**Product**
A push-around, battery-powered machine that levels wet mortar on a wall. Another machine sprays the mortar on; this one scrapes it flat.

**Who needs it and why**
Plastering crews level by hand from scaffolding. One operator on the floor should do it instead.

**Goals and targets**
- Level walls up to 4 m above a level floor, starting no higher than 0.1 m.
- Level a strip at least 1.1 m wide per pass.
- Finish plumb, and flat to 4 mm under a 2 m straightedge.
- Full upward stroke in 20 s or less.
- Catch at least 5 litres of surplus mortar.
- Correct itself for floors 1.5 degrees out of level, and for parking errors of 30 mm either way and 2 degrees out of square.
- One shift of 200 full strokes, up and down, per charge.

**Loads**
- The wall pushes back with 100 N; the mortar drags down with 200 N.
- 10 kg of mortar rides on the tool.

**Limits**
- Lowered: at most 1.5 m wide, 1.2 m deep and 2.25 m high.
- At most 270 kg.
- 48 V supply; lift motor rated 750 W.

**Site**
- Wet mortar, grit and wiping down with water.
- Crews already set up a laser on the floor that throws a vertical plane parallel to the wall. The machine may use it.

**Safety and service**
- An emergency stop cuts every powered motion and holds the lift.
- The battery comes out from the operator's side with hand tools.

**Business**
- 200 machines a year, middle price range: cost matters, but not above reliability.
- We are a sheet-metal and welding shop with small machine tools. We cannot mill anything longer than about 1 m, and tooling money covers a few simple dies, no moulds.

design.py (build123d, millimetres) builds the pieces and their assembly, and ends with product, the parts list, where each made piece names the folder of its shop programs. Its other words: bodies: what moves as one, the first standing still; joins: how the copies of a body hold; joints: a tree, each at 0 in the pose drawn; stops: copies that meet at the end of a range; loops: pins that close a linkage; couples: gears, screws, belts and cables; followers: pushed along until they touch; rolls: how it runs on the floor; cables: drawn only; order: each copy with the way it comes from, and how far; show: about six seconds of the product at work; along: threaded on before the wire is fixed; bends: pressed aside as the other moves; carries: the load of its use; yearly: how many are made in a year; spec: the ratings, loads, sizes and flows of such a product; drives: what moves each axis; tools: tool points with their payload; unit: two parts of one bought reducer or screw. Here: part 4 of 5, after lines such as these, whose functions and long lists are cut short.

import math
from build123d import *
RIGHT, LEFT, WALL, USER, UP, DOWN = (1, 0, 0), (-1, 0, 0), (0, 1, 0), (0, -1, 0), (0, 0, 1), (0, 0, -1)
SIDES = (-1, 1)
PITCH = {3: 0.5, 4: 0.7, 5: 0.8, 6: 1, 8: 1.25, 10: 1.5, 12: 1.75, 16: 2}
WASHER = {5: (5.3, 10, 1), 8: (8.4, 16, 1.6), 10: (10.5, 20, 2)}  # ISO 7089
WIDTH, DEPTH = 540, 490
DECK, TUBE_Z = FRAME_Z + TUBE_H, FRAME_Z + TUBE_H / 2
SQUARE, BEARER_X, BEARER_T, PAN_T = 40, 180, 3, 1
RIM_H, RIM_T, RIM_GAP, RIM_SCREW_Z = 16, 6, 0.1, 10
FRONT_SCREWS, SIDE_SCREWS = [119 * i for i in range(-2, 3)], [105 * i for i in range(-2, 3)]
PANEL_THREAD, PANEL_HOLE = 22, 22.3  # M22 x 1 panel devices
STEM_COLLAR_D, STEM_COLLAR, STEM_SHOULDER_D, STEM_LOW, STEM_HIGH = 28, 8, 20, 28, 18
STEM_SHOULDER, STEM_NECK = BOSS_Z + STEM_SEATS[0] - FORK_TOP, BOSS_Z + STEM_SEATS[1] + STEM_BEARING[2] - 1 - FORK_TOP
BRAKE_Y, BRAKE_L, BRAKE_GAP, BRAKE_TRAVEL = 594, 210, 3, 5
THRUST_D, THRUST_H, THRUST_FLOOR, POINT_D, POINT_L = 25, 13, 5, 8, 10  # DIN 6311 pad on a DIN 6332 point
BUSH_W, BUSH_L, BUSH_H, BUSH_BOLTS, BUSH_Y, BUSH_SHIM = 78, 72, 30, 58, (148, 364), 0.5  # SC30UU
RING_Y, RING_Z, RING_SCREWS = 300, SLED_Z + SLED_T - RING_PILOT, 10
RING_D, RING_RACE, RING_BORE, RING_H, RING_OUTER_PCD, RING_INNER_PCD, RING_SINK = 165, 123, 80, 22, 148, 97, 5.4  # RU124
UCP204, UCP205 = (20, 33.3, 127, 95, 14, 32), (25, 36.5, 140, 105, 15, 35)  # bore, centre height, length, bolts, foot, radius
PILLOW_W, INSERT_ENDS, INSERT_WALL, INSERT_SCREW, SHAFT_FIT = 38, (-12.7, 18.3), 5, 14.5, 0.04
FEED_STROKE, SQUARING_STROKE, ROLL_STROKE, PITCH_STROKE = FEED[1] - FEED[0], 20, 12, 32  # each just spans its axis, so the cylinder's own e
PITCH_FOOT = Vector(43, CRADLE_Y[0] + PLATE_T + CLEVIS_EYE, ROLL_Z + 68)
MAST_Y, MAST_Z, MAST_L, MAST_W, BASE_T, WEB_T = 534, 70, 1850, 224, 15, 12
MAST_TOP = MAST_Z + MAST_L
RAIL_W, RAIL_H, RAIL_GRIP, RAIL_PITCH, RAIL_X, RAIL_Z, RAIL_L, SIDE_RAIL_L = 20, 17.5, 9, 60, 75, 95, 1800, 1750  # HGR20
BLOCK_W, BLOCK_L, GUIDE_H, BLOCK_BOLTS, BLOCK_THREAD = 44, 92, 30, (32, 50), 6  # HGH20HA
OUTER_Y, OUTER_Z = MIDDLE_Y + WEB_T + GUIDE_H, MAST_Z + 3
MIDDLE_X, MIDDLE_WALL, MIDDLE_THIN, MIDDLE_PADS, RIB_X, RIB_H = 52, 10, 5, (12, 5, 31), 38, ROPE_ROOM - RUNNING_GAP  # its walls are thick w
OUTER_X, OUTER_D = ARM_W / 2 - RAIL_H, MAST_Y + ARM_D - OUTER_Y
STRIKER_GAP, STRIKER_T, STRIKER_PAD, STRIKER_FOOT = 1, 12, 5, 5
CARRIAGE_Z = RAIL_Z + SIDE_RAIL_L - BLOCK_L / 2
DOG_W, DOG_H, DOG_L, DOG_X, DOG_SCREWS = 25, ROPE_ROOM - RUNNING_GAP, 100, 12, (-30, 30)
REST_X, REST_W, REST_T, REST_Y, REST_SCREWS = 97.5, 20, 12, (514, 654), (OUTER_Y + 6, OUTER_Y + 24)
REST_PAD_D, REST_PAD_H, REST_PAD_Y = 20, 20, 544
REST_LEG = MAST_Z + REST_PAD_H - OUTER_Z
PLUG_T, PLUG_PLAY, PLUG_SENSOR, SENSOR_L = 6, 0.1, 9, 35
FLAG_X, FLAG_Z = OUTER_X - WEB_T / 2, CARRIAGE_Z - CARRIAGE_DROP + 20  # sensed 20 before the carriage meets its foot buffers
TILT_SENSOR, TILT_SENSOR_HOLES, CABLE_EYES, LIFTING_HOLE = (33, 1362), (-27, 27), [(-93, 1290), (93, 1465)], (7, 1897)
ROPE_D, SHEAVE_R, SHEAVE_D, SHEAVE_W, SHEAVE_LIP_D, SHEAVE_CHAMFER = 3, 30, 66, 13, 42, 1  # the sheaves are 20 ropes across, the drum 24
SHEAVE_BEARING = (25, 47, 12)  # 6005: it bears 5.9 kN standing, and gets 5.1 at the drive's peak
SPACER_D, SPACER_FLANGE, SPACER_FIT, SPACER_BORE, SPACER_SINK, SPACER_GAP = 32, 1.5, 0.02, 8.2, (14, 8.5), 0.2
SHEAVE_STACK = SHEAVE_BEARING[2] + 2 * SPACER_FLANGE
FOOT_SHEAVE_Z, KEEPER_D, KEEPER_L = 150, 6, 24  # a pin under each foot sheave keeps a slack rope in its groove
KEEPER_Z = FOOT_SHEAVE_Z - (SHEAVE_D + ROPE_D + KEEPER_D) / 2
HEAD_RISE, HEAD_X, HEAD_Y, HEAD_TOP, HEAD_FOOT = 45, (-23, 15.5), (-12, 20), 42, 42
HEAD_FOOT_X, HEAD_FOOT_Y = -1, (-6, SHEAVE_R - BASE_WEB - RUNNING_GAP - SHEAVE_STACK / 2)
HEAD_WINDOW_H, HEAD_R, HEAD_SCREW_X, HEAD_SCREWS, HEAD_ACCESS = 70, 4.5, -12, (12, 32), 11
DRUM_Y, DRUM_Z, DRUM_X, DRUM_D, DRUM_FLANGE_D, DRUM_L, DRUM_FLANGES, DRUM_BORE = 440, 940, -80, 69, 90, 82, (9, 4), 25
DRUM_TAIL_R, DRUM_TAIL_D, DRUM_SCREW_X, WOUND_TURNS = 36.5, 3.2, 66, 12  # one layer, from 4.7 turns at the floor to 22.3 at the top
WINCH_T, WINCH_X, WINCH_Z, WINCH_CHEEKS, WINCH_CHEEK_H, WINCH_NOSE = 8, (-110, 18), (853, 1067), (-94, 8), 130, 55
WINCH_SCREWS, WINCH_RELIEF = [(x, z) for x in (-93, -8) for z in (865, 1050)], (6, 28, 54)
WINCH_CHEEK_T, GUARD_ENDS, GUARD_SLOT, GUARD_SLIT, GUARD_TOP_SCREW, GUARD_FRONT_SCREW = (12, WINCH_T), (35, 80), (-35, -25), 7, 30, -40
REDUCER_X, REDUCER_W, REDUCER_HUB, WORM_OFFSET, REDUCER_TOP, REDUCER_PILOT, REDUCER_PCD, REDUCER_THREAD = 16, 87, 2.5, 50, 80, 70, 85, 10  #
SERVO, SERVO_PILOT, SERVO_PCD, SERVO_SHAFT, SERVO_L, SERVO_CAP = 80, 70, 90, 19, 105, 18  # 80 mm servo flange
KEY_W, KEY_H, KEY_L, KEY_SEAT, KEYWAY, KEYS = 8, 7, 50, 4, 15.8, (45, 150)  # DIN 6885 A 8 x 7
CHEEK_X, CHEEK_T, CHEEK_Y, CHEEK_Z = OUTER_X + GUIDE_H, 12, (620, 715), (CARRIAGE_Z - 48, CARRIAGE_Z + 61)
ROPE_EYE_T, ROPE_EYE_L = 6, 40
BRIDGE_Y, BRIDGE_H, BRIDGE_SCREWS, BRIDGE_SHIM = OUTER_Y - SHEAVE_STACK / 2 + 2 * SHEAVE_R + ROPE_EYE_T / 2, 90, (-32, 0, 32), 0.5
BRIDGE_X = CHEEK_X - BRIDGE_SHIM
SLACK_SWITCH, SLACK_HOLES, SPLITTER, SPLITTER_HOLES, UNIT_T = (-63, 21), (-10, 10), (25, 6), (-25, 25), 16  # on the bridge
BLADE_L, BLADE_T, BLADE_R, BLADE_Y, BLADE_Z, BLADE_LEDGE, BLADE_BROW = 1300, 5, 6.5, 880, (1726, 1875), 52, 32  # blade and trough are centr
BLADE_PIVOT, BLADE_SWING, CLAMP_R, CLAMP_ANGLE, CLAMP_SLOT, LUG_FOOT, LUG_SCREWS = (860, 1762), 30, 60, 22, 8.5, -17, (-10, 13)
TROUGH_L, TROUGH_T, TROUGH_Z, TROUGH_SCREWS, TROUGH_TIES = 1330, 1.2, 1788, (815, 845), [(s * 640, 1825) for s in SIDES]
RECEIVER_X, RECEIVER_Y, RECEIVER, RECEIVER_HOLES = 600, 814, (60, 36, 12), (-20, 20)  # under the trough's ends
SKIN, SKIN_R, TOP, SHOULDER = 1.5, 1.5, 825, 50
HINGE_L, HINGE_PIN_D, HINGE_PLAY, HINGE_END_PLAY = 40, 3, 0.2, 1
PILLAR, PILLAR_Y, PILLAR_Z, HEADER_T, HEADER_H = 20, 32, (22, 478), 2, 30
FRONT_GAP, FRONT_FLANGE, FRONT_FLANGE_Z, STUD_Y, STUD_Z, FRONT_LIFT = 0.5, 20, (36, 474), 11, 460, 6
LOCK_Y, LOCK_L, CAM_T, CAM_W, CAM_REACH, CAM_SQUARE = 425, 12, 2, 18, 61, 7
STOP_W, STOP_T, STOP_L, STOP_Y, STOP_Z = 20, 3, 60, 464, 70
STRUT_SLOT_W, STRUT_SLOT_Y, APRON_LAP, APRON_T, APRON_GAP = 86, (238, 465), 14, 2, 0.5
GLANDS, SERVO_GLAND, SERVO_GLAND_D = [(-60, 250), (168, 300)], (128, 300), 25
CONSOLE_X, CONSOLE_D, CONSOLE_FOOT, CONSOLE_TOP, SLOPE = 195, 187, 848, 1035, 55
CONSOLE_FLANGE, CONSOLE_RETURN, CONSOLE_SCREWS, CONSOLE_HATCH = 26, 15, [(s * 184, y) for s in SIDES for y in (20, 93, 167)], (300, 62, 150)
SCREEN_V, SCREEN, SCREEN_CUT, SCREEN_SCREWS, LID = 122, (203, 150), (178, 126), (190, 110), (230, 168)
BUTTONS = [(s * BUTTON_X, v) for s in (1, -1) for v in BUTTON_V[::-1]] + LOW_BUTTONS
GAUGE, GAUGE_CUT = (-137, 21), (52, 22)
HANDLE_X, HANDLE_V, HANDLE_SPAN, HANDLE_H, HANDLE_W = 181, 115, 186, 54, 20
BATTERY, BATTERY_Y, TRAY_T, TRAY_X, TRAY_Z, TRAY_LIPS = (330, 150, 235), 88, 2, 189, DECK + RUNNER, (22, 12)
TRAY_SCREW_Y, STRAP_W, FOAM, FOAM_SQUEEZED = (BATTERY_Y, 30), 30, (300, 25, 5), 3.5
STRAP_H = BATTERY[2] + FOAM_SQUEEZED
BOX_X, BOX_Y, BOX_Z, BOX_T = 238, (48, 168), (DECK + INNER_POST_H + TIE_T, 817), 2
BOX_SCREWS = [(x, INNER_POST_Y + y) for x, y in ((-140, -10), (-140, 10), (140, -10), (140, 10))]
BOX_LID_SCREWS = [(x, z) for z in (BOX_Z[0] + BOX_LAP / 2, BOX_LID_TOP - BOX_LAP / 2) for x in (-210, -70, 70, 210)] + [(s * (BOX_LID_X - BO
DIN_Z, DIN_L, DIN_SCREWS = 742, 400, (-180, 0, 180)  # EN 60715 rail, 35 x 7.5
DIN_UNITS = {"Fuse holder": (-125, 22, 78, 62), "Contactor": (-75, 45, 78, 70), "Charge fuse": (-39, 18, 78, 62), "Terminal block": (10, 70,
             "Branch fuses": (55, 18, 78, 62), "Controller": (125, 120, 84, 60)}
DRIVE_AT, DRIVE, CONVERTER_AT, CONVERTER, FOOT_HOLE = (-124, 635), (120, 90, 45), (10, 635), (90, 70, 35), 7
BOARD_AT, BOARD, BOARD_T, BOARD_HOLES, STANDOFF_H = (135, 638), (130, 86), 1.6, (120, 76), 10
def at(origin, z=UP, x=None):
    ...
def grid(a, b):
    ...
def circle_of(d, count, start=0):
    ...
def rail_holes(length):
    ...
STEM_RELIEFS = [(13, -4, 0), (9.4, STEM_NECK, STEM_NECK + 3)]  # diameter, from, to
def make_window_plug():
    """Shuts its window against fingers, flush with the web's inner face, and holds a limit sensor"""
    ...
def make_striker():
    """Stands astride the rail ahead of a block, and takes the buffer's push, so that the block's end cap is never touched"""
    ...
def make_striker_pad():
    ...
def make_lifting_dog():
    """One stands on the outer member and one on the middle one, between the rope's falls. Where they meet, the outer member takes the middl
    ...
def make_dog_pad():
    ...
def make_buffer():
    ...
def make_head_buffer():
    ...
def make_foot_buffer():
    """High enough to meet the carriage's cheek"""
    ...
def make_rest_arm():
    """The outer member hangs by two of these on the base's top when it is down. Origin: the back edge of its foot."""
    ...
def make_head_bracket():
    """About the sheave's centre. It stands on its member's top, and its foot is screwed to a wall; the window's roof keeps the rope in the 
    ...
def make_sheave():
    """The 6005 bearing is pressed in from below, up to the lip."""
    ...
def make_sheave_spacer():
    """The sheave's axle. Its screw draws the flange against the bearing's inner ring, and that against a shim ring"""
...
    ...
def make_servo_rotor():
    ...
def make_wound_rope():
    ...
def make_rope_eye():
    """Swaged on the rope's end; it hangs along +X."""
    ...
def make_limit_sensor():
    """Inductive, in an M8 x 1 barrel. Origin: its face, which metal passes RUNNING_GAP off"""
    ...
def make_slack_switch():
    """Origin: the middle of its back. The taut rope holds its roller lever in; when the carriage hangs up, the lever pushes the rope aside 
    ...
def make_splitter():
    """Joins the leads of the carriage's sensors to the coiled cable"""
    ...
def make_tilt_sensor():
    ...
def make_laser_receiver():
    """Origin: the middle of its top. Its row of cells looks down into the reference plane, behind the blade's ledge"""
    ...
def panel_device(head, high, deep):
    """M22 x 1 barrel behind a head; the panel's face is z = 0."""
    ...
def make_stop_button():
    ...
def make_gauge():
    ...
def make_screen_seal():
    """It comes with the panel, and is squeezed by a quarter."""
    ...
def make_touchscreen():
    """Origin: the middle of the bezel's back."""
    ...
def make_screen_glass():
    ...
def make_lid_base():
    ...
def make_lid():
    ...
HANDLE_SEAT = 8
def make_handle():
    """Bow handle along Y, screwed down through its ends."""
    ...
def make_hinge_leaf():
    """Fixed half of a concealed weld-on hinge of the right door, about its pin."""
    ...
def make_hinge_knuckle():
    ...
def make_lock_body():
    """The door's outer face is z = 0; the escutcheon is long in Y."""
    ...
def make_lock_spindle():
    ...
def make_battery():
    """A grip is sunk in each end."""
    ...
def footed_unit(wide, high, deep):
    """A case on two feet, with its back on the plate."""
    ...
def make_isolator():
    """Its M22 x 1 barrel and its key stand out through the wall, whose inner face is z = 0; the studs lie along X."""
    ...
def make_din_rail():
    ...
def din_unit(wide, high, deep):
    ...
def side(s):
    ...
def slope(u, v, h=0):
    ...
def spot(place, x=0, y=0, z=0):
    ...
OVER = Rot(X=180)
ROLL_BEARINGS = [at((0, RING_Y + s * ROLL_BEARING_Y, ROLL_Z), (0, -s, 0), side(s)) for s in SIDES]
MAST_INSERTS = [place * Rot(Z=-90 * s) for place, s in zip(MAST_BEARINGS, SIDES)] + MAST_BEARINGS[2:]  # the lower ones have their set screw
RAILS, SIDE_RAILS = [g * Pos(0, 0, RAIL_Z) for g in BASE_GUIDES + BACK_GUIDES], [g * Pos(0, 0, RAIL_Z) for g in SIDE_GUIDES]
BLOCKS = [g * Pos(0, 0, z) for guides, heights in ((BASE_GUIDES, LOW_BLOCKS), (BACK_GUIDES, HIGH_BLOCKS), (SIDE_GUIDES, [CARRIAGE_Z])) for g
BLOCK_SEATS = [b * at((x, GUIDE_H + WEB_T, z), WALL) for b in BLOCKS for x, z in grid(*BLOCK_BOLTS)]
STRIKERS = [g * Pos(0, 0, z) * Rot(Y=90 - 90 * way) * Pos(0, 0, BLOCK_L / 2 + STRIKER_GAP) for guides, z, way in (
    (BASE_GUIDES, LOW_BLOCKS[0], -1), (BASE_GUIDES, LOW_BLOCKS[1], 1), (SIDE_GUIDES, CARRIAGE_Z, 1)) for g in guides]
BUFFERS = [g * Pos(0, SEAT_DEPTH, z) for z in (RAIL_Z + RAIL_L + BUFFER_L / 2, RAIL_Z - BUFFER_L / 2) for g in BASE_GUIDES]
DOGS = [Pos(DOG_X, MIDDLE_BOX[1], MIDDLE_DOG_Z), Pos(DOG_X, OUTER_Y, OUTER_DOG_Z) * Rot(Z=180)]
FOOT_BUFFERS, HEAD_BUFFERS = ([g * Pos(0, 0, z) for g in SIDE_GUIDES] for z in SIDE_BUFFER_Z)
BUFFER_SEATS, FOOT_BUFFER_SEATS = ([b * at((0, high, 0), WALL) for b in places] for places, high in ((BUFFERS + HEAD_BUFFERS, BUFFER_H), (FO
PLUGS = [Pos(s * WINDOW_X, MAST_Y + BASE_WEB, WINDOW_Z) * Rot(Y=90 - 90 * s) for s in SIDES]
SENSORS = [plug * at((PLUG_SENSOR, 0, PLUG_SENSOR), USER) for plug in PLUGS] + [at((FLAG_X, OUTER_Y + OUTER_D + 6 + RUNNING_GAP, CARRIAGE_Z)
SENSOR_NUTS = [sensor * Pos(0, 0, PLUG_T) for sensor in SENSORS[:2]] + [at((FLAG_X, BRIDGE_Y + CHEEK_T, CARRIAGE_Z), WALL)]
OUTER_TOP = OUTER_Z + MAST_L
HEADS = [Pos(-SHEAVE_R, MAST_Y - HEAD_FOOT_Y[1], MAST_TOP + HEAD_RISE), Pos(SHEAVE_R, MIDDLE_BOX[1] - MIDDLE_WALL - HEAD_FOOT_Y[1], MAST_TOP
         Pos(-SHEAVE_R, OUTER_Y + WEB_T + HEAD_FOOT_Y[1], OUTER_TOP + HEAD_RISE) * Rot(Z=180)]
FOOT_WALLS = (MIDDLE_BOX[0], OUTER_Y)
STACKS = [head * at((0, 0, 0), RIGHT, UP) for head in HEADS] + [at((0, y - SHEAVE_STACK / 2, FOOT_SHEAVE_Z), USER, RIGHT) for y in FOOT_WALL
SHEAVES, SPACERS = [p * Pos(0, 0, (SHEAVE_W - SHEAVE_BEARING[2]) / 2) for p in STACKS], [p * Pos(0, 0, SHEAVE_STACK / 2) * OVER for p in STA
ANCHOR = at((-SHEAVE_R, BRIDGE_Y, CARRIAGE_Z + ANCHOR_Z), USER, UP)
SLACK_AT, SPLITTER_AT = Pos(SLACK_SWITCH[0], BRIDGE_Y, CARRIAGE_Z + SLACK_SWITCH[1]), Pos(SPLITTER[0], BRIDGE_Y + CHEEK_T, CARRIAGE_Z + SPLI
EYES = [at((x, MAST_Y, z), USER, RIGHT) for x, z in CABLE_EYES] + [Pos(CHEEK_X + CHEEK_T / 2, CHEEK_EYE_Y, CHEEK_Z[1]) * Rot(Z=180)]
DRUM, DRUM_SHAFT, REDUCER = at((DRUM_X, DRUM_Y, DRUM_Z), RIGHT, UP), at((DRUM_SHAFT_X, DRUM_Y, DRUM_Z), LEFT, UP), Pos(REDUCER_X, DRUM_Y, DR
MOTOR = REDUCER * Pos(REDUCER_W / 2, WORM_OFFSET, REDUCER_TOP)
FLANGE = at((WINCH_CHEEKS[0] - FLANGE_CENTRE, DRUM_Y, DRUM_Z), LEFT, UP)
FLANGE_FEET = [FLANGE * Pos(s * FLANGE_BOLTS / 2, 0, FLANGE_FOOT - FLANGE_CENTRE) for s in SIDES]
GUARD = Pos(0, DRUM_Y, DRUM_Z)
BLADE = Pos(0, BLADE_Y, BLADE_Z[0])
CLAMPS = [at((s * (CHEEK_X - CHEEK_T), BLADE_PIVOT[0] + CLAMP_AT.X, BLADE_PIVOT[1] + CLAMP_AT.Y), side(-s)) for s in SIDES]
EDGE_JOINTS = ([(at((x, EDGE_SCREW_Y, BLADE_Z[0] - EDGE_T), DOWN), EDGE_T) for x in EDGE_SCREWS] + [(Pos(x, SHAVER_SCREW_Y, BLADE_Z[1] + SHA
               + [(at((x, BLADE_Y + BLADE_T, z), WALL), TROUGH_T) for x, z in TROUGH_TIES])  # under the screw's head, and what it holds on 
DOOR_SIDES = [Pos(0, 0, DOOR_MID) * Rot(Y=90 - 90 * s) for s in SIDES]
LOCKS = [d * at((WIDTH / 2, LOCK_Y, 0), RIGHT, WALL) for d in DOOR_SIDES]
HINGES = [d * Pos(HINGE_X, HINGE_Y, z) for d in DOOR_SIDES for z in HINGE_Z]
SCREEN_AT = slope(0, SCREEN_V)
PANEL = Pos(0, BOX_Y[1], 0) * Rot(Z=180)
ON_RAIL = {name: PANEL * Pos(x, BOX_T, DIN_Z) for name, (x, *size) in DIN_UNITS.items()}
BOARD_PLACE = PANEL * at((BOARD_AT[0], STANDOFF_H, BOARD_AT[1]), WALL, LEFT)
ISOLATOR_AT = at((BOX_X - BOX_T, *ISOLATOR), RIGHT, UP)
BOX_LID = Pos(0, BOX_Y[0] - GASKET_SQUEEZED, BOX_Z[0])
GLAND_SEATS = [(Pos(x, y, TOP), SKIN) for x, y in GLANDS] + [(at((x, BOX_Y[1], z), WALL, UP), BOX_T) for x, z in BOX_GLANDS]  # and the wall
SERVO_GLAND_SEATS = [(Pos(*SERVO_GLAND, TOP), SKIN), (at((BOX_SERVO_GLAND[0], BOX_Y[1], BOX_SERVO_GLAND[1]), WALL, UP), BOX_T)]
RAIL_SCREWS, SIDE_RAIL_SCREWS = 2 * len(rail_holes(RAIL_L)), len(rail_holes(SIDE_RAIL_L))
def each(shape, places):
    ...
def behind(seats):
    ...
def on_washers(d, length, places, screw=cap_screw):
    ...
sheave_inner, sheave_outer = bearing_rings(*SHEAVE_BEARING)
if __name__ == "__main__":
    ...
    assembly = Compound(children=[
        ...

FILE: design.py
        *each(cap_screw(5, 20), [rail * at((0, RAIL_GRIP, z), WALL) for rails, length in ((RAILS, RAIL_L), (SIDE_RAILS, SIDE_RAIL_L)) for rail in rails for z in rail_holes(length)]),  # Rail screw
        *each(make_rail_block(), BLOCKS),  # Rail block
        *each(ring(*WASHER[5]), BLOCK_SEATS),  # Block washer
        *on_washers(5, 18, BLOCK_SEATS),  # Block screw
        *each(make_striker(), STRIKERS),  # Striker
        *each(make_striker_pad(), [striker * Pos(0, 0, STRIKER_T) for striker in STRIKERS]),  # Striker pad
        *each(cap_screw(5, 20), [striker * at((s * BLOCK_BOLTS[0] / 2, GUIDE_H + WEB_T, STRIKER_T / 2), WALL) for striker in STRIKERS for s in SIDES]),  # Striker screw
        *each(make_lifting_dog(), DOGS),  # Lifting dog
        DOGS[0] * Pos(0, 0, -DOG_L / 2) * make_dog_pad(),  # Dog pad-1
        *each(sunk_screw(6, 25), [dog * at((0, DOG_H, z), WALL) for dog in DOGS for z in DOG_SCREWS]),  # Dog screw
        *each(make_buffer(), BUFFERS),  # Buffer
        *each(make_head_buffer(), HEAD_BUFFERS),  # Head buffer
        *each(make_foot_buffer(), FOOT_BUFFERS),  # Foot buffer
        *each(ring(*WASHER[8]), BUFFER_SEATS + FOOT_BUFFER_SEATS),  # Buffer washer
        *on_washers(8, 30, BUFFER_SEATS, button_screw),  # Buffer screw
        *on_washers(8, 55, FOOT_BUFFER_SEATS, button_screw),  # Foot buffer screw
        *each(make_rest_arm(), [Pos(s * REST_X, OUTER_Y, OUTER_TOP) for s in SIDES]),  # Rest arm
        *each(cap_screw(5, 40), [Pos(s * REST_X, y, OUTER_TOP + REST_LEG + REST_T) for s in SIDES for y in REST_SCREWS]),  # Rest screw
        *each(make_rest_pad(), [Pos(s * REST_X, REST_PAD_Y, MAST_TOP + REST_PAD_H) for s in SIDES]),  # Rest pad
        *each(make_head_bracket(), HEADS),  # Head bracket
        *each(cap_screw(6, 25), [head * at((HEAD_SCREW_X, HEAD_FOOT_Y[0], -HEAD_RISE - z), USER) for head in HEADS for z in HEAD_SCREWS]),  # Bracket screw
        *each(make_sheave(), SHEAVES),  # Sheave
        *each(sheave_outer, [p * Pos(0, 0, -SHEAVE_W / 2) for p in SHEAVES]),  # Sheave bearing outer
        *each(sheave_inner, [p * Pos(0, 0, -SHEAVE_W / 2) for p in SHEAVES]),  # Sheave bearing inner
        *each(ring(SHEAVE_BEARING[0] + 0.1, SPACER_D, SPACER_FLANGE), [p * Pos(0, 0, -SHEAVE_STACK / 2) for p in STACKS]),  # Sheave washer
        *each(make_sheave_spacer(), SPACERS),  # Sheave spacer
        *each(button_screw(8, 35), [p * Pos(0, 0, HEAD_X[1]) for p in STACKS[:3]]),  # Sheave screw
        *each(cap_screw(8, 20), [p * Pos(0, 0, SPACER_SINK[1]) * OVER for p in SPACERS[3:]]),  # Foot sheave screw
        *each(dowel(KEEPER_D, KEEPER_L), [at((0, y + MIDDLE_WALL, KEEPER_Z), USER) for y in FOOT_WALLS]),  # Rope keeper
        *each(make_window_plug(), PLUGS),  # Window plug
        *each(make_limit_sensor(), SENSORS),  # Limit sensor
        *each(nut(8, 13, 4), SENSOR_NUTS),  # Sensor nut
        at((FLAG_X, OUTER_Y + OUTER_D, FLAG_Z), WALL) * cap_screw(6, 10),  # Flag screw-1
        Pos(TILT_SENSOR[0], MAST_Y, TILT_SENSOR[1]) * make_tilt_sensor(),  # Tilt sensor-1
        *each(cap_screw(4, 12), [at((TILT_SENSOR[0], MAST_Y - 4, TILT_SENSOR[1] + z), USER) for z in TILT_SENSOR_HOLES]),  # Tilt sensor screw
        *each(make_eye_bolt(), EYES),  # Cable eye
        at((LIFTING_HOLE[0], MAST_Y, LIFTING_HOLE[1]), USER) * cap_screw(8, 10),  # Blanking screw-1

        Pos(0, MAST_Y, DRUM_Z) * make_winch_back(),  # Winch back-1
        Pos(WINCH_CHEEKS[0], DRUM_Y, DRUM_Z) * make_bearing_cheek(),  # Bearing cheek-1
        Pos(WINCH_CHEEKS[1], DRUM_Y, DRUM_Z) * make_reducer_cheek(),  # Reducer cheek-1
        *each(button_screw(8, 18), [at((x, MAST_Y - WINCH_T, z), USER) for x, z in WINCH_SCREWS]),  # Winch screw
        REDUCER * make_reducer_case(),  # Reducer case-1
        REDUCER * make_reducer_wheel(),  # Reducer wheel-1
        MOTOR * make_reducer_worm(),  # Reducer worm-1
        *each(button_screw(8, 16), [REDUCER * at((-WINCH_T, y, z), LEFT) for y, z in circle_of(REDUCER_PCD, 4, 45)]),  # Reducer screw
        MOTOR * make_servo_case(),  # Servo case-1
        MOTOR * Pos(0, 0, SERVO_L) * make_servo_cap(),  # Servo cap-1
        MOTOR * make_servo_rotor(),  # Servo rotor-1
        *each(cap_screw(6, 20), [MOTOR * Pos(x, y, 8) for x, y in circle_of(SERVO_PCD, 4, 45)]),  # Servo screw
        DRUM * make_drum(),  # Drum-1
        DRUM * make_wound_rope(),  # Wound rope-1
        DRUM * at((DRUM_TAIL_R + ROPE_D / 2 + 6, 0, DRUM_FLANGES[0] / 2), RIGHT) * set_screw(5, 6),  # Rope set screw-1
        DRUM * at((0, (DRUM_BORE - SHAFT_FIT) / 2 + 16, DRUM_SCREW_X), WALL) * set_screw(8, 16),  # Drum set screw-1
        DRUM_SHAFT * make_drum_shaft(),  # Drum shaft-1
        *each(make_key(), [DRUM_SHAFT * Pos(DRUM_BORE / 2 - KEY_SEAT, 0, z) for z in KEYS]),  # Key
        FLANGE * make_flange_bearing(),  # Flange bearing-1
        FLANGE * make_insert(UCP204[0]),  # Flange insert-1
        *each(set_screw(5, 6), [p * at((0, (bore - SHAFT_FIT) / 2 + 6, INSERT_SCREW), WALL) for places, bore in ((ROLL_BEARINGS, UCP205[0]), (MAST_INSERTS + [FLANGE], UCP204[0])) for p in places]),  # Insert set screw
        *each(ring(*WASHER[10]), FLANGE_FEET),  # Flange washer
        *on_washers(10, 25, FLANGE_FEET),  # Flange screw
        GUARD * make_drum_guard(),  # Drum guard-1

        *each(button_screw(4, 8), [GUARD * Pos(x, GUARD_TOP_SCREW, WINCH_CHEEK_H / 2 + SKIN) for x in GUARD_SCREW_X] + [GUARD * at((x, -WINCH_NOSE - SKIN, GUARD_FRONT_SCREW), USER) for x in GUARD_SCREW_X]),  # Guard screw

        Pos(-CHEEK_X - CHEEK_T / 2, *BLADE_PIVOT) * make_left_cheek(),  # Left cheek-1
        Pos(CHEEK_X + CHEEK_T / 2, *BLADE_PIVOT) * make_right_cheek(),  # Right cheek-1
        Pos(0, BRIDGE_Y, CARRIAGE_Z) * make_carriage_bridge(),  # Carriage bridge-1
        *each(make_bridge_shim(), [Pos(s * (BRIDGE_X + BRIDGE_SHIM / 2), BRIDGE_Y, CARRIAGE_Z) for s in SIDES]),  # Bridge shim
        *each(cap_screw(6, 25), [at((s * (CHEEK_X + CHEEK_T), BRIDGE_Y + CHEEK_T / 2, CARRIAGE_Z + z), side(s)) for s in SIDES for z in BRIDGE_SCREWS]),  # Bridge screw
        ANCHOR * make_rope_eye(),  # Rope eye-1
        ANCHOR * Pos(0, 0, ROPE_EYE_T) * button_screw(8, 18),  # Anchor screw-1
        SLACK_AT * make_slack_switch(),  # Slack switch-1
        SPLITTER_AT * make_splitter(),  # Splitter-1
        *each(cap_screw(3, 25), [SLACK_AT * at((0, -UNIT_T, z), USER) for z in SLACK_HOLES] + [SPLITTER_AT * at((x, UNIT_T, 0), WALL) for x in SPLITTER_HOLES]),  # Sensor screw
        *each(make_blade_lug(), [Pos(s * LUG_X, *BLADE_PIVOT) for s in SIDES]),  # Blade lug
        *each(make_shoulder_screw(), [at((s * (CHEEK_X + CHEEK_T), *BLADE_PIVOT), side(s)) for s in SIDES]),  # Pivot screw
        *each(ring(*WASHER[8]), CLAMPS),  # Clamp washer
        *on_washers(8, 25, CLAMPS),  # Clamp screw
        BLADE * make_blade_frame(),  # Blade frame-1
        *each(button_screw(6, 18), [at((s * LUG_X, BLADE_Y + BLADE_T, BLADE_PIVOT[1] + z), WALL) for s in SIDES for z in LUG_SCREWS]),  # Lug screw
        BLADE * make_scraping_edge(),  # Scraping edge-1
        Pos(0, BLADE_Y, BLADE_Z[1]) * make_shaving_edge(),  # Shaving edge-1
        *each(button_screw(5, 16), [place for place, t in EDGE_JOINTS]),  # Edge screw
        *each(nut(5, *LOCK_NUT[5]), behind([(place, t + BLADE_T) for place, t in EDGE_JOINTS])),  # Edge nut
        Pos(0, BLADE_Y, TROUGH_Z) * make_trough(),  # Trough-1
        *each(make_trough_end(), [Pos(s * (TROUGH_L - TROUGH_T) / 2, BLADE_Y, TROUGH_Z) for s in SIDES]),  # Trough end
        *each(button_screw(5, 10), [Pos(s * LUG_X, y, TROUGH_Z + TROUGH_T) for s in SIDES for y in TROUGH_SCREWS]),  # Trough screw
        *each(make_laser_receiver(), [Pos(s * RECEIVER_X, RECEIVER_Y, TROUGH_Z) for s in SIDES]),  # Laser receiver
        *each(button_screw(4, 8), [Pos(s * RECEIVER_X + x, RECEIVER_Y, TROUGH_Z + TROUGH_T) for s in SIDES for x in RECEIVER_HOLES]),  # Receiver screw

        Pos(0, BATTERY_Y, TRAY_Z) * make_battery_tray(),  # Battery tray-1
        Pos(0, BATTERY_Y, TRAY_Z + TRAY_T) * make_battery(),  # Battery-1
        Pos(0, BATTERY_Y, TRAY_Z + TRAY_T) * make_battery_strap(),  # Battery strap-1
        Pos(0, BATTERY_Y, TRAY_Z + TRAY_T + STRAP_H) * make_foam_tape(),  # Strap pad-1
        *each(button_screw(4, 8), [Pos(s * BEARER_X, y, TRAY_Z + n * TRAY_T) for y, n in zip(TRAY_SCREW_Y, (2, 1)) for s in SIDES]),  # Tray screw
        PANEL * Pos(0, 0, BOX_Z[0]) * make_electrical_plate(),  # Electrical plate-1
        PANEL * Pos(BOX_X - BOX_T / 2, 0, BOX_Z[0]) * make_box_end(),  # Box end-1
        PANEL * Pos(BOX_T / 2 - BOX_X, 0, BOX_Z[0]) * make_isolator_end(),  # Isolator end-1
        Pos(0, BOX_Y[0], BOX_Z[0]) * make_box_front(),  # Box front-1
        BOX_LID * make_box_lid(),  # Box lid-1
        BOX_LID * make_lid_gasket(),  # Lid gasket-1
        *each(make_clinch_nut(4), [at((x, BOX_Y[0] + BOX_T, z), WALL) for x, z in BOX_LID_SCREWS]),  # Lid nut
        *each(button_screw(4, 10), [at((x, BOX_LID.position.Y - BOX_T, z), USER) for x, z in BOX_LID_SCREWS]),  # Lid screw
        *each(make_roof_seal(), [Pos(0, 0, z) for z in (BOX_Z[1], TOP)]),  # Roof seal
        *each(make_clinch_nut(4), [PANEL * at((x, 0, z), USER) for x, z in PLATE_NUTS]),  # Plate nut
        *each(button_screw(5, 8), [Pos(x, y, BOX_Z[0] + BOX_T) for x, y in BOX_SCREWS]),  # Plate screw
        PANEL * Pos(0, BOX_T, DIN_Z) * make_din_rail(),  # Mounting rail-1
        *each(button_screw(4, 8), [PANEL * at((x, BOX_T + 1, DIN_Z), WALL) for x in DIN_SCREWS] + [PANEL * at((x, BOX_T + 3, z), WALL) for x, z in UNIT_SCREWS]),  # Unit screw
        ISOLATOR_AT * make_isolator(),  # Isolator-1
        ON_RAIL["Fuse holder"] * din_unit(*DIN_UNITS["Fuse holder"][1:]),  # Fuse holder-1
        ON_RAIL["Contactor"] * din_unit(*DIN_UNITS["Contactor"][1:]),  # Contactor-1
        ON_RAIL["Charge fuse"] * din_unit(*DIN_UNITS["Charge fuse"][1:]),  # Charge fuse-1
        ON_RAIL["Terminal block"] * din_unit(*DIN_UNITS["Terminal block"][1:]),  # Terminal block-1
        ON_RAIL["Branch fuses"] * din_unit(*DIN_UNITS["Branch fuses"][1:]),  # Branch fuses-1
        ON_RAIL["Controller"] * din_unit(*DIN_UNITS["Controller"][1:]),  # Controller-1
        PANEL * Pos(DRIVE_AT[0], BOX_T, DRIVE_AT[1]) * footed_unit(*DRIVE),  # Servo drive-1
        PANEL * Pos(CONVERTER_AT[0], BOX_T, CONVERTER_AT[1]) * footed_unit(*CONVERTER),  # Converter-1
        *each(ring(3, STANDOFF_HOLE, STANDOFF_H), [PANEL * at((x, 0, z), WALL) for x, z in BOARD_SCREWS]),  # Standoff
        BOARD_PLACE * make_driver_board(),  # Driver board-1
        *each(button_screw(3, 6), [BOARD_PLACE * Pos(x, y, BOARD_T) for x, y in grid(*BOARD_HOLES)]),  # Board screw

        Pos(0, 0, DECK) * make_cabinet_wrap(),  # Cabinet wrap-1
        Pos(0, 0, DECK) * make_cabinet_front(),  # Cabinet front-1
        *each(make_stud(), [at((s * WIDTH / 2, STUD_Y, DECK + STUD_Z), side(-s)) for s in SIDES]),  # Front stud
        *each(make_hinge_pillar(), [Pos(s * (WIDTH / 2 - SKIN - PILLAR / 2), PILLAR_Y, DECK) for s in SIDES]),  # Hinge pillar
        Pos(0, PILLAR_Y, DECK) * make_cabinet_header(),  # Cabinet header-1
        Pos(0, DEPTH - SKIN, DECK) * make_cabinet_back(),  # Cabinet back-1
        *each(button_screw(5, 8), [at((x, -SKIN, DECK + RIM_SCREW_Z), USER) for x in FRONT_SCREWS] + [at((s * WIDTH / 2, DEPTH / 2 + y, DECK + RIM_SCREW_Z), side(s)) for s in SIDES for y in SIDE_SCREWS]),  # Cabinet screw
        *each(make_door(), [d * Pos(WIDTH / 2, LOCK_Y, 0) for d in DOOR_SIDES]),  # Door
        *each(make_door_stop(), [d * Pos(WIDTH / 2 - SKIN, STOP_Y, STOP_Z) * Rot(Z=90) for d in DOOR_SIDES]),  # Door stop
        *each(make_hinge_leaf(), HINGES),  # Hinge leaf
        *each(make_hinge_knuckle(), HINGES),  # Hinge knuckle
        *each(dowel(HINGE_PIN_D, HINGE_L), [p * Pos(0, 0, -HINGE_L / 2) for p in HINGES]),  # Hinge pin
        *each(make_lock_body(), LOCKS),  # Lock body
        *each(make_lock_spindle(), LOCKS),  # Lock spindle
        *each(make_latch_cam(), [d * Pos(WIDTH / 2 - LOCK_L, LOCK_Y, 0) for d in DOOR_SIDES]),  # Latch cam
        *each(button_screw(5, 8), [lock * OVER * Pos(0, 0, LOCK_L + CAM_T) for lock in LOCKS]),  # Cam screw
        *each(make_apron(), [Pos(PITCH_FOOT.X, round(STRUT_AT_TOP.Y), TOP + APRON_T / 2) * Rot(Y=90 - 90 * s) for s in SIDES]),  # Apron
        *each(make_gland(16, 19, 25, 9), [place for place, wall in GLAND_SEATS]),  # Gland
        *each(nut(16, 24, 8), behind(GLAND_SEATS)),  # Gland nut
        *each(make_gland(SERVO_GLAND_D, 29, 30, 14), [place for place, wall in SERVO_GLAND_SEATS]),  # Servo gland
        *each(nut(SERVO_GLAND_D, 30, 5), behind(SERVO_GLAND_SEATS)),  # Servo gland nut

        Pos(0, 0, TOP) * make_console_shell(),  # Console shell-1
        Pos(0, CONSOLE_D, TOP) * make_console_back(),  # Console back-1
        Pos(-CONSOLE_X, 0, TOP) * make_left_console_cheek(),  # Left console cheek-1
        Pos(CONSOLE_X, 0, TOP) * make_right_console_cheek(),  # Right console cheek-1
        *each(make_clinch_nut(5), [Pos(x, y, TOP + SKIN) for x, y in CONSOLE_SCREWS] + [slope(u, v, -SKIN) * OVER for u, v in HANDLE_SCREWS]),  # Clinch nut
        *each(button_screw(5, 10), [at((x, y, TOP - SKIN), DOWN) for x, y in CONSOLE_SCREWS]),  # Console screw
        *each(make_handle(), [slope(s * HANDLE_X, HANDLE_V) for s in SIDES]),  # Handle
        *each(cap_screw(5, 16), [slope(u, v, HANDLE_SEAT) for u, v in HANDLE_SCREWS]),  # Handle screw
        SCREEN_AT * make_lid_base(),  # Lid base-1
        SCREEN_AT * make_lid(),  # Lid-1
        SCREEN_AT * make_touchscreen(),  # Touchscreen-1
        SCREEN_AT * make_screen_glass(),  # Screen glass-1
        SCREEN_AT * make_screen_seal(),  # Screen seal-1
        *each(button_screw(4, 8), [SCREEN_AT * Pos(u, v, -SKIN) * OVER for u, v in grid(*SCREEN_SCREWS)]),  # Screen screw
        slope(*BUTTONS[0]) * make_stop_button(),  # Stop button-1
        *each(panel_device(26, 5, 30), [slope(*b) for b in BUTTONS[1:3]]),  # Bright button
        *each(panel_device(24, 3, 30), [slope(*b) for b in BUTTONS[3:]]),  # Dark button
        *each(nut(PANEL_THREAD, 26, 3), [slope(*b, -SKIN) * OVER for b in BUTTONS] + [lock * OVER * Pos(0, 0, SKIN) for lock in LOCKS] + [ISOLATOR_AT * Pos(0, 0, BOX_T)]),  # Ring nut
        slope(*GAUGE) * make_gauge(),  # Gauge-1
    ])


# ---------------------------------------------------------------- product

def copies(name, first, last=None):
    return [f"{name}-{i}" for i in range(first, (last or first) + 1)]


def nth(i, *names):
    return [f"{name}-{i}" for name in names]


def made(name, material, finish, **more):
    return {name: {"folder": name.lower().replace(" ", "_"), "material": material, "finish": finish, **more}}


def unit(name, material, finish, grams, *threads):
    return {"bought": name, "material": material, "finish": finish, "grams": grams, **({"threads": list(threads)} if threads else {})}


def thread(d, start, end, male=False, pitch=None):
    return {"male": male, "d": d, "pitch": pitch or PITCH[d], "from": list(start), "to": list(end)}


def insert_thread(bore):
    return thread(5, (0, bore / 2 + INSERT_WALL, INSERT_SCREW), (0, bore / 2, INSERT_SCREW))


def put(names, way, travel):
    return {"put": [names] if isinstance(names, str) else names, "from": list(way), "travel": travel}


def lead(names, *moves, **more):
    """A way in of several straight moves, told from the piece's place outward."""
    return {"put": [names] if isinstance(names, str) else names, "path": [list(move) for move in moves], **more}


def one_by_one(names, way, travel):
    return [put(name, way, travel) for name in names]


def both_sides(left, right, travel):
    return [put(left, LEFT, travel), put(right, RIGHT, travel)]


def group(name, *steps):
    return {"group": name, "steps": list(steps)}


def start(*names):
    return {"put": list(names)}


def hinge(name, on, moves, where, axis, limits=None, **more):
    return {"name": name, "type": "hinge", "on": on, "moves": moves, "at": list(where), "axis": list(axis), **({"range": limits} if limits else {}), **more}


def slide(name, on, moves, where, axis, limits, **more):
    return {**hinge(name, on, moves, where, axis, limits, **more), "type": "slide"}


def way_of(place, x=0, y=0, z=1):
    return list(Vector(spot(place, x, y, z)) - place.position)


S235, DC01, ALU, C45 = "mild steel S235", "steel DC01", "aluminium 6061-T6", "steel C45"
BLACK, BLUE, NAVY, BRIGHT, ZINC = "black paint", "#1496e8 paint", "#28408c paint", "aluminium", "zinc steel"
MADE = [
    (S235, BLACK, "Front tube, Back tube, Side tube, Bearer, Runner, Tube cap, Front rim, Side rim, Inner post, Post tie, Outrigger top, Outrigger cheek, Outer post, Post cap, Fork crown, Fork leg, "
                  "Sled, Sled cheek, Turntable, Left cradle side, Right cradle side, Cradle back, Cradle front, Clevis, Strut socket, Strut tube, Strut eye, Winch back, Bearing cheek, Reducer cheek"),
    (DC01, BLACK, "Floor pan, Drum guard"),
    (DC01, BLUE, "Cabinet wrap, Cabinet front, Cabinet header, Cabinet back, Door, Console shell, Console back, Left console cheek, Right console cheek"),
    (S235, BLUE, "Door stop, Hinge pillar"),
    (DC01, NAVY, "Trough, Trough end"),
    (DC01, ZINC, "Latch cam"),
    (S235, ZINC, "Striker"),
    (C45, "blackened steel", "Swivel boss, Stem sleeve, Drum, Drum shaft, Sheave, Sheave spacer"),
    (C45, ZINC, "Clevis pin"),
    (C45, "steel", "Roll shaft, Foot shaft, Strut shaft"),
    (ALU, BRIGHT, "Rest arm, Left cheek, Right cheek, Carriage bridge, Blade lug, Lifting dog"),
    (ALU, "#2a2a2a anodised aluminium", "Head bracket"),
    ("aluminium 6063-T6", BRIGHT, "Base mast, Middle mast, Outer mast"),
    ("aluminium 5052-H32", BRIGHT, "Blade frame, Electrical plate, Box end, Isolator end, Box front, Box lid"),
    ("stainless steel 304", "stainless steel", "Scraping edge, Shaving edge, Bridge shim, Bush shim"),
    ("galvanised steel DX51D", ZINC, "Battery tray, Battery strap"),
    ("acetal (POM)", "black plastic", "Buffer, Head buffer, Foot buffer"),
    ("rubber EPDM", "black rubber", "Apron"),
    ("rubber NBR", "black rubber", "Striker pad, Dog pad"),
    ("foam", "black rubber", "Lid gasket, Roof seal"),
    ("FR4", "green plastic", "Driver board"),
]
# Screws in tapped holes and set screws go in with medium-strength thread locker.
STANDARD = {
    "ISO4762 M3x25": "Sensor screw", "ISO4762 M4x12": "Tilt sensor screw", "ISO4762 M5x16": "Handle screw", "ISO4762 M5x18": "Block screw", "ISO4762 M5x20": "Rail screw, Striker screw",
    "ISO4762 M5x25": "Slewing screw, Turntable screw", "ISO4762 M5x40": "Rest screw", "ISO4762 M6x10": "Flag screw", "ISO4762 M6x20": "Servo screw, Eye screw", "ISO4762 M6x25": "Bracket screw, Bridge screw",
    "ISO4762 M8x10": "Blanking screw", "ISO4762 M8x20": "Foot sheave screw", "ISO4762 M8x25": "Bush screw, Clamp screw", "ISO4762 M10x25": "Flange screw",
    "ISO4762 M10x30": "Roll bearing screw, Mast bearing screw", "ISO7380 M3x6": "Board screw", "ISO7380 M4x6": "Pan screw", "ISO7380 M4x8": "Unit screw, Screen screw, Tray screw, Guard screw, Receiver screw",
    "ISO7380 M4x10": "Lid screw", "ISO7380 M5x8": "Cabinet screw, Cam screw, Plate screw", "ISO7380 M5x10": "Trough screw, Console screw", "ISO7380 M5x16": "Edge screw", "ISO7380 M6x18": "Lug screw",
    "ISO7380 M8x16": "Reducer screw", "ISO7380 M8x18": "Winch screw, Anchor screw", "ISO7380 M8x30": "Buffer screw", "ISO7380 M8x35": "Sheave screw", "ISO7380 M8x55": "Foot buffer screw", "ISO7380 M10x80": "Axle screw",
    "ISO10642 M6x25": "Dog screw", "ISO4026 M4x6": "Guide set screw", "ISO4026 M5x6": "Insert set screw, Rope set screw", "ISO4026 M6x16": "Shaft set screw", "ISO4026 M8x16": "Drum set screw",
    "ISO7040 M5": "Edge nut", "ISO7040 M10": "Axle nut", "ISO7040 M12": "Stem nut", "ISO7040 M16": "Fork nut", "ISO4035 M8x1": "Sensor nut", "ISO4035 M16x1.5": "Gland nut",
    "ISO7089 M5": "Block washer", "ISO7089 M8": "Clamp washer, Buffer washer", "ISO7089 M10": "Roll bearing washer, Mast bearing washer, Flange washer", "DIN6799 8": "Pin clip",
    "ISO2338 3x40": "Hinge pin", "ISO2338 6x24": "Rope keeper", "CLINCH M4": "Plate nut, Lid nut", "CLINCH M5": "Clinch nut", "STUD M5x8": "Front stud", "STANDOFF M3x10": "Standoff",
    "BEARING 6002": "Stem bearing outer, Stem bearing inner", "BEARING 6005": "Sheave bearing outer, Sheave bearing inner", "GLAND M16": "Gland",
}
DARK_SCREWS = ["Rail screw", "Block screw", "Block washer", "Mast bearing screw", "Mast bearing washer", "Bracket screw", "Bridge screw", "Blanking screw", "Axle screw", "Axle nut", "Winch screw",
               "Flange screw", "Flange washer", "Guard screw", "Shaft set screw", "Eye screw", "Striker screw"]

WHEEL = "polyurethane wheel 200 x 50 on a cast core, sealed ball bearings, 350 kg"
SLEWING = "crossed roller slewing bearing RU124, 80 x 165 x 22, sealed"
CYLINDERS = {"feed": (2000, 5, FEED_STROKE), "squaring": (2000, 5, SQUARING_STROKE), "mast roll": (4000, 2.5, ROLL_STROKE), "mast pitch": (2000, 5, PITCH_STROKE)}  # N, mm/s, mm
FEED_UNIT, SQUARING_UNIT, ROLL_UNIT, PITCH_UNIT = (f"linear actuator 24 V 2 A, {force} N, {speed} mm/s, stroke {stroke}, self-locking screw with preloaded nut, 10 k position potentiometer, end switches, IP65"
                                                   for force, speed, stroke in CYLINDERS.values())
GEARBOX = "worm gear reducer NMRV050, 40:1, 80 mm servo input"
SERVO_UNIT = "brushless servo motor 48 V 750 W, 2.4 N m, 3000 rpm, with 24 V brake and multi-turn encoder"
LOCK_UNIT, COVER_UNIT, SCREEN_UNIT = "flush quarter-turn cabinet lock 90 x 28", "self-adhesive clear screen cover with friction hinges, 230 x 168", "touchscreen panel 7 inch, 24 V 6 W, front IP65"
PANEL_BARREL = thread(PANEL_THREAD, (0, 0, 0), (0, 0, -14), True, 1)
BOUGHT = {
    "Tyre": unit(WHEEL, "TPU", "#f59a23 rubber", 620), "Wheel core": unit(WHEEL, "aluminium A356", "#8d8f92 paint", 1300), "Wheel sleeve": unit(WHEEL, C45, ZINC, 130),
    "Brake screw": unit("star knob screw M12 x 210, fully threaded, with thrust point", C45, "blackened steel", 220, thread(12, (0, 0, 0), (0, 0, POINT_L - BRAKE_L), True)),
    "Thrust pad": unit("snap-on thrust pad 25 for M12", "acetal (POM)", "black plastic", 5),
    "Boss circlip": {**unit("circlip DIN 471 42 x 1.75", "spring steel", "blackened steel", 6), "flexible": True},
    "Charging socket": unit("charging socket 58 V 10 A, M22, with cap", "PA6", "black plastic", 35, PANEL_BARREL),
    "Grommet": unit("cable grommet 8 x 13 for a 3 mm wall", "rubber", "black rubber", 1),
    "Post plug": unit("blind grommet 30 for a 4 mm wall", "rubber", "black rubber", 4),
    "Guide shaft": unit("hardened hollow linear shaft 30 h6 x 18 x 520", "hardened shaft steel", "chrome", 1850),
    "Linear bush": unit("linear ball bushing unit SC30UU", ALU, BRIGHT, 740, *[thread(8, (-BUSH_H, y, z), (18 - BUSH_H, y, z)) for y, z in grid(BUSH_BOLTS, BUSH_BOLTS)]),
    "Slewing outer ring": unit(SLEWING, "bearing steel 100Cr6", "steel", 1500),
    "Slewing inner ring": unit(SLEWING, "bearing steel 100Cr6", "steel", 1200, *[thread(5, (x, y, RING_H), (x, y, 0)) for x, y in circle_of(RING_INNER_PCD, RING_SCREWS)]),
    "Roll pillow block": unit("pillow block bearing UCP205", "cast iron", "#30322e paint", 680), "Roll insert": unit("pillow block bearing UCP205", "bearing steel 100Cr6", "steel", 110, insert_thread(UCP205[0])),
    "Mast pillow block": unit("pillow block bearing UCP204", "cast iron", "#30322e paint", 570), "Mast insert": unit("pillow block bearing UCP204", "bearing steel 100Cr6", "steel", 90, insert_thread(UCP204[0])),
    "Flange bearing": unit("flange bearing UCFL204", "cast iron", "#30322e paint", 380), "Flange insert": unit("flange bearing UCFL204", "bearing steel 100Cr6", "steel", 90, insert_thread(UCP204[0])),
    "Feed cylinder": unit(FEED_UNIT, ALU, BRIGHT, 950), "Feed rod": unit(FEED_UNIT, "stainless steel 304", "steel", 250),
    "Cylinder": unit(SQUARING_UNIT, ALU, BRIGHT, 880), "Cylinder rod": unit(SQUARING_UNIT, "stainless steel 304", "steel", 180),
    "Roll cylinder": unit(ROLL_UNIT, ALU, BRIGHT, 950), "Roll rod": unit(ROLL_UNIT, "stainless steel 304", "steel", 180),
    "Pitch cylinder": unit(PITCH_UNIT, ALU, BRIGHT, 880), "Pitch rod": unit(PITCH_UNIT, "stainless steel 304", "steel", 180),
    "Rail": unit("profile rail HGR20 x 1800", "hardened shaft steel", "steel", 3980), "Side rail": unit("profile rail HGR20 x 1750", "hardened shaft steel", "steel", 3870),
    "Rail block": unit("sealed linear guide ball block HGH20HA", "hardened shaft steel", "steel", 390, *[thread(5, (x, GUIDE_H, z), (x, GUIDE_H - BLOCK_THREAD, z)) for x, z in grid(*BLOCK_BOLTS)]),
    "Rest pad": unit("polyurethane buffer 20 x 20 with M6 stud", "TPU", "#e0b020 rubber", 12, thread(6, (0, 0, 0), (0, 0, 10), True)),
    "Limit sensor": unit("inductive proximity sensor M8 x 1, 24 V 10 mA, 4 mm on all metals, IP67", "stainless steel 303", "steel", 12, thread(8, (0, 0, 0), (0, 0, SENSOR_L - 4), True, 1)),
    "Slack switch": unit("roller lever limit switch 24 V 3 A, positive opening, IP67", "PBT-GF30", "black plastic", 60),
    "Splitter": unit("sensor distribution box, 4 ways, 24 V 4 A, IP67", "PBT-GF30", "black plastic", 55),
    "Tilt sensor": unit("two-axis inclinometer 24 V 40 mA, 0.01 deg, IP67, with through terminals", ALU, BLACK, 110),
    "Laser receiver": unit("laser line receiver 24 V 50 mA, IP65", ALU, BLACK, 60, *[thread(4, (x, 0, 0), (x, 0, -9)) for x in RECEIVER_HOLES]),
    "Cable eye": unit("eye bolt M6", C45, "blackened steel", 25, thread(6, (0, 0, 0), (0, 0, -12), True)),
    "Reducer case": unit(GEARBOX, "aluminium A380", BLACK, 1900, *[thread(8, (0, y, z), (REDUCER_THREAD, y, z)) for y, z in circle_of(REDUCER_PCD, 4, 45)],
                         *[thread(6, (REDUCER_W / 2 + x, WORM_OFFSET + y, REDUCER_TOP), (REDUCER_W / 2 + x, WORM_OFFSET + y, REDUCER_TOP - 13)) for x, y in circle_of(SERVO_PCD, 4, 45)]),
    "Reducer wheel": unit(GEARBOX, "phosphor bronze", "steel", 1150), "Reducer worm": unit(GEARBOX, "case-hardening steel 16MnCr5", "steel", 450),
    "Servo case": unit(SERVO_UNIT, ALU, BRIGHT, 1900), "Servo cap": unit(SERVO_UNIT, "aluminium A380", BLACK, 450), "Servo rotor": unit(SERVO_UNIT, C45, "steel", 800),
    "Wound rope": unit("galvanised steel wire rope 3 mm, 7 x 19, 6.3 kN, 12 m", "spring steel", "steel", 100),
    "Rope eye": unit("swaged eye terminal for 3 mm rope", "stainless steel 316", "steel", 20),
    "Sheave washer": unit("shim ring 25 x 32 x 1.5", C45, "steel", 4),
    "Key": unit("parallel key DIN 6885 A 8 x 7 x 50", C45, "steel", 21),
    "Pivot screw": unit("shoulder screw ISO 7379 10 x 12, M8", "alloy steel 42CrMo4", "blackened steel", 22, thread(8, (0, 0, -CHEEK_T), (0, 0, -CHEEK_T - 13), True)),
    "Battery": unit("LiFePO4 battery pack 48 V 35 Ah with protection board, thermistor, grips and covered poles", DC01, "dark grey paint", 16000),
    "Strap pad": unit("self-adhesive foam tape 25 x 5, 300 long", "foam", "black rubber", 5),
    "Mounting rail": unit("top-hat rail 35 x 7.5 x 400", DC01, ZINC, 130),
    "Isolator": unit("battery isolator switch 48 V 63 A, M22, sealed, with removable key", "PA6", "#c0281e plastic", 110, thread(PANEL_THREAD, (0, 0, 0), (0, 0, 12), True, 1)),
    "Fuse holder": unit("fuse holder with 40 A fuse", "PA6", "white plastic", 110),
    "Contactor": unit("two-pole DC contactor 48 V 50 A with precharge, coil 24 V", "PA6", "dark grey plastic", 380), "Charge fuse": unit("fuse holder with 10 A fuse", "PA6", "white plastic", 70),
    "Terminal block": unit("two-tier terminal block, 24 ways, 32 A", "PA6", "grey plastic", 160), "Branch fuses": unit("fuse terminal block with four 2 A fuses", "PA6", "white plastic", 70),
    "Controller": unit("logic controller PLC 24 V 8 W", "PC-ABS", "light grey plastic", 420),
    "Servo drive": unit("servo drive 48 V 25 A, 60 A peak, with brake output", ALU, BLACK, 700), "Converter": unit("DC-DC converter 48 V to 24 V 15 A, fused", "aluminium A380", BRIGHT, 420),
    "Servo gland": unit("cable gland M25 x 1.5 for 11 to 17 mm", "PA6", "black plastic", 20, thread(SERVO_GLAND_D, (0, 0, 0), (0, 0, -8), True, 1.5)),
    "Servo gland nut": unit("gland lock nut M25 x 1.5", "PA6", "black plastic", 3, thread(SERVO_GLAND_D, (0, 0, 0), (0, 0, 5), False, 1.5)),
    "Hinge leaf": unit("concealed weld-on cabinet hinge 40, frame part", S235, BLUE, 30), "Hinge knuckle": unit("concealed weld-on cabinet hinge 40, door part", S235, BLUE, 18),
    "Lock body": unit(LOCK_UNIT, "zinc", "chrome", 75, thread(PANEL_THREAD, (0, 0, 0), (0, 0, -11), True, 1)),
    "Lock spindle": unit(LOCK_UNIT, "zinc", "chrome", 15, thread(5, (0, 0, -LOCK_L - CAM_T), (0, 0, 10.5 - LOCK_L - CAM_T))),
    "Handle": unit("bow handle, holes 186 apart", ALU, BRIGHT, 150),
    "Lid base": unit(COVER_UNIT, "PC", "#9aa0a6 plastic", 50), "Lid": unit(COVER_UNIT, "PC", "clear", 115),
    "Touchscreen": unit(SCREEN_UNIT, "PC-ABS", "#d8dadc plastic", 560, *[thread(4, (x, y, 0), (x, y, 7)) for x, y in grid(*SCREEN_SCREWS)]),
    "Screen glass": unit(SCREEN_UNIT, "glass", "#6f8fb4 plastic", 50), "Screen seal": unit(SCREEN_UNIT, "rubber EPDM", "black rubber", 3),
    "Stop button": unit("emergency stop switch 22 mm, latching, two channels, 24 V 3 A", "PA6", "#c0281e plastic", 45, PANEL_BARREL),
    "Bright button": unit("latching push button switch 22 mm, 24 V 3 A", "stainless steel 304", "chrome", 35, PANEL_BARREL),
    "Dark button": unit("push button switch 22 mm, 24 V 3 A", "PA6", "black plastic", 20, PANEL_BARREL),
    "Ring nut": unit("panel nut M22 x 1", "brass C360", "chrome", 6, thread(PANEL_THREAD, (0, 0, 0), (0, 0, 3), False, 1)),
    "Gauge": unit("snap-in battery gauge 48 V 5 mA", "ABS", "black plastic", 22),
}
PIECES = {
    **{k: v for material, finish, names in MADE for name in names.split(", ") for k, v in made(name, material, finish).items()},
    **made("Swivel stem", "alloy steel 42CrMo4", ZINC, threads=[thread(16, (0, 0, STEM_RELIEFS[0][1]), (0, 0, -STEM_LOW), True), thread(12, (0, 0, STEM_RELIEFS[1][2]), (0, 0, STEM_NECK + STEM_HIGH), True)]),
    **made("Window plug", "ABS", "black plastic", threads=[thread(8, (PLUG_SENSOR, 0, PLUG_SENSOR), (PLUG_SENSOR, -PLUG_T, PLUG_SENSOR), pitch=1)]),
    **{name: {"bought": size, **({"finish": "blackened steel"} if name in DARK_SCREWS else {})} for size, names in STANDARD.items() for name in names.split(", ")},
    **BOUGHT,
}

HANDS = list(enumerate(("left", "right"), 1))
WHEEL_NAMES = ["left swivel wheel", "right swivel wheel", "left fixed wheel", "right fixed wheel"]
SHEAVE_NAMES = ["base head sheave", "middle head sheave", "outer head sheave", "middle foot sheave", "outer foot sheave"]
SHEAVE_ON = ["mast", "middle", "outer", "middle", "outer"]


def pair(name, i):
    return copies(name, 2 * i - 1, 2 * i)


def pinned(i):
    return nth(i, "Clevis", "Clevis pin", "Pin clip")


def axle(i):
    return nth(i, "Sheave spacer", "Sheave bearing inner", "Sheave washer")


def head_sheave(i):
    return nth(i, "Head bracket", "Sheave screw") + pair("Bracket screw", i) + axle(i)


def foot_sheave(i):
    return nth(i, "Foot sheave screw", "Rope keeper") + axle(i + 3)


def strikers(first, last):
    return copies("Striker", first, last) + copies("Striker pad", first, last) + copies("Striker screw", 2 * first - 1, 2 * last)


def screwed(name, first, last):
    return copies(f"{name} washer", first, last) + copies(f"{name} screw", first, last)


BODIES = {
    "frame": ["Front tube-1"],
    **{f"{hand} fork": nth(i, "Fork crown", "Swivel stem", "Stem sleeve", "Stem nut", "Fork nut", "Wheel sleeve", "Axle screw", "Axle nut") + pair("Fork leg", i) + pair("Stem bearing inner", i) for i, hand in HANDS},
    **{name: nth(i, "Tyre", "Wheel core") for i, name in enumerate(WHEEL_NAMES, 1)},
    **{f"{hand} brake": nth(i, "Brake screw", "Thrust pad") for i, hand in HANDS},
    **{f"{hand} door": nth(i, "Door", "Lock body") + pair("Hinge knuckle", i) + copies("Ring nut", len(BUTTONS) + i) for i, hand in HANDS},
    **{f"{hand} latch": nth(i, "Lock spindle", "Latch cam", "Cam screw") for i, hand in HANDS},
    "lid": ["Lid-1"],
    "sled": nth(1, "Sled", "Slewing outer ring", "Feed rod") + pair("Sled cheek", 1) + copies("Linear bush", 1, 4) + copies("Bush shim", 1, 4) + copies("Bush screw", 1, 16)
            + copies("Slewing screw", 1, RING_SCREWS) + pinned(2) + pinned(3),
    "turntable": nth(1, "Turntable", "Slewing inner ring") + copies("Turntable screw", 1, RING_SCREWS) + pair("Roll pillow block", 1) + screwed("Roll bearing", 1, 4) + pinned(4) + pinned(5),
    "cradle": nth(1, "Left cradle side", "Right cradle side", "Cradle back", "Cradle front", "Roll shaft", "Foot shaft") + pair("Roll insert", 1) + pair("Mast insert", 1)
              + copies("Shaft set screw", 1, 4) + copies("Insert set screw", 1, 4) + pinned(6) + pinned(7),
    "squaring case": ["Cylinder-1"], "squaring rod": ["Cylinder rod-1"], "roll case": ["Roll cylinder-1"], "roll rod": ["Roll rod-1"], "pitch case": ["Pitch cylinder-1"],
    "strut": nth(1, "Strut tube", "Strut eye", "Strut socket", "Strut shaft", "Pitch rod", "Eye screw") + nth(8, "Clevis pin", "Pin clip") + pair("Mast insert", 2) + pair("Insert set screw", 3),
    "mast": nth(1, "Base mast", "Tilt sensor", "Blanking screw", "Winch back", "Bearing cheek", "Reducer cheek", "Reducer case", "Servo case", "Servo cap", "Flange bearing", "Drum guard")
            + [c for name in ("Rail", "Cable eye", "Window plug", "Limit sensor", "Sensor nut", "Tilt sensor screw") for c in pair(name, 1)]
            + copies("Mast pillow block", 1, 4) + screwed("Mast bearing", 1, 8) + copies("Rail screw", 1, RAIL_SCREWS) + copies("Buffer", 1, 4) + screwed("Buffer", 1, 4) + head_sheave(1) + copies("Guard screw", 1, 4)
            + copies("Winch screw", 1, 4) + copies("Reducer screw", 1, 4) + copies("Servo screw", 1, 4) + screwed("Flange", 1, 2),
    "drum": nth(1, "Drum", "Drum shaft", "Wound rope", "Rope set screw", "Drum set screw", "Reducer wheel", "Flange insert") + pair("Key", 1) + ["Insert set screw-7"],
    "lift rotor": ["Servo rotor-1", "Reducer worm-1"],
    "middle": ["Middle mast-1"] + copies("Rail block", 1, 10) + screwed("Block", 1, 40) + strikers(1, 4) + nth(1, "Lifting dog", "Dog pad") + pair("Dog screw", 1) + head_sheave(2) + foot_sheave(1),

    "outer": ["Outer mast-1", "Flag screw-1"] + [c for name in ("Side rail", "Head buffer", "Foot buffer", "Foot buffer screw", "Rest arm", "Rest pad") for c in pair(name, 1)] + pair("Rail", 2)
             + copies("Rail screw", RAIL_SCREWS + 1, 2 * (RAIL_SCREWS + SIDE_RAIL_SCREWS)) + ["Lifting dog-2"] + pair("Dog screw", 2) + screwed("Buffer", 5, 6) + pair("Buffer washer", 4) + copies("Rest screw", 1, 4)
             + head_sheave(3) + foot_sheave(2),
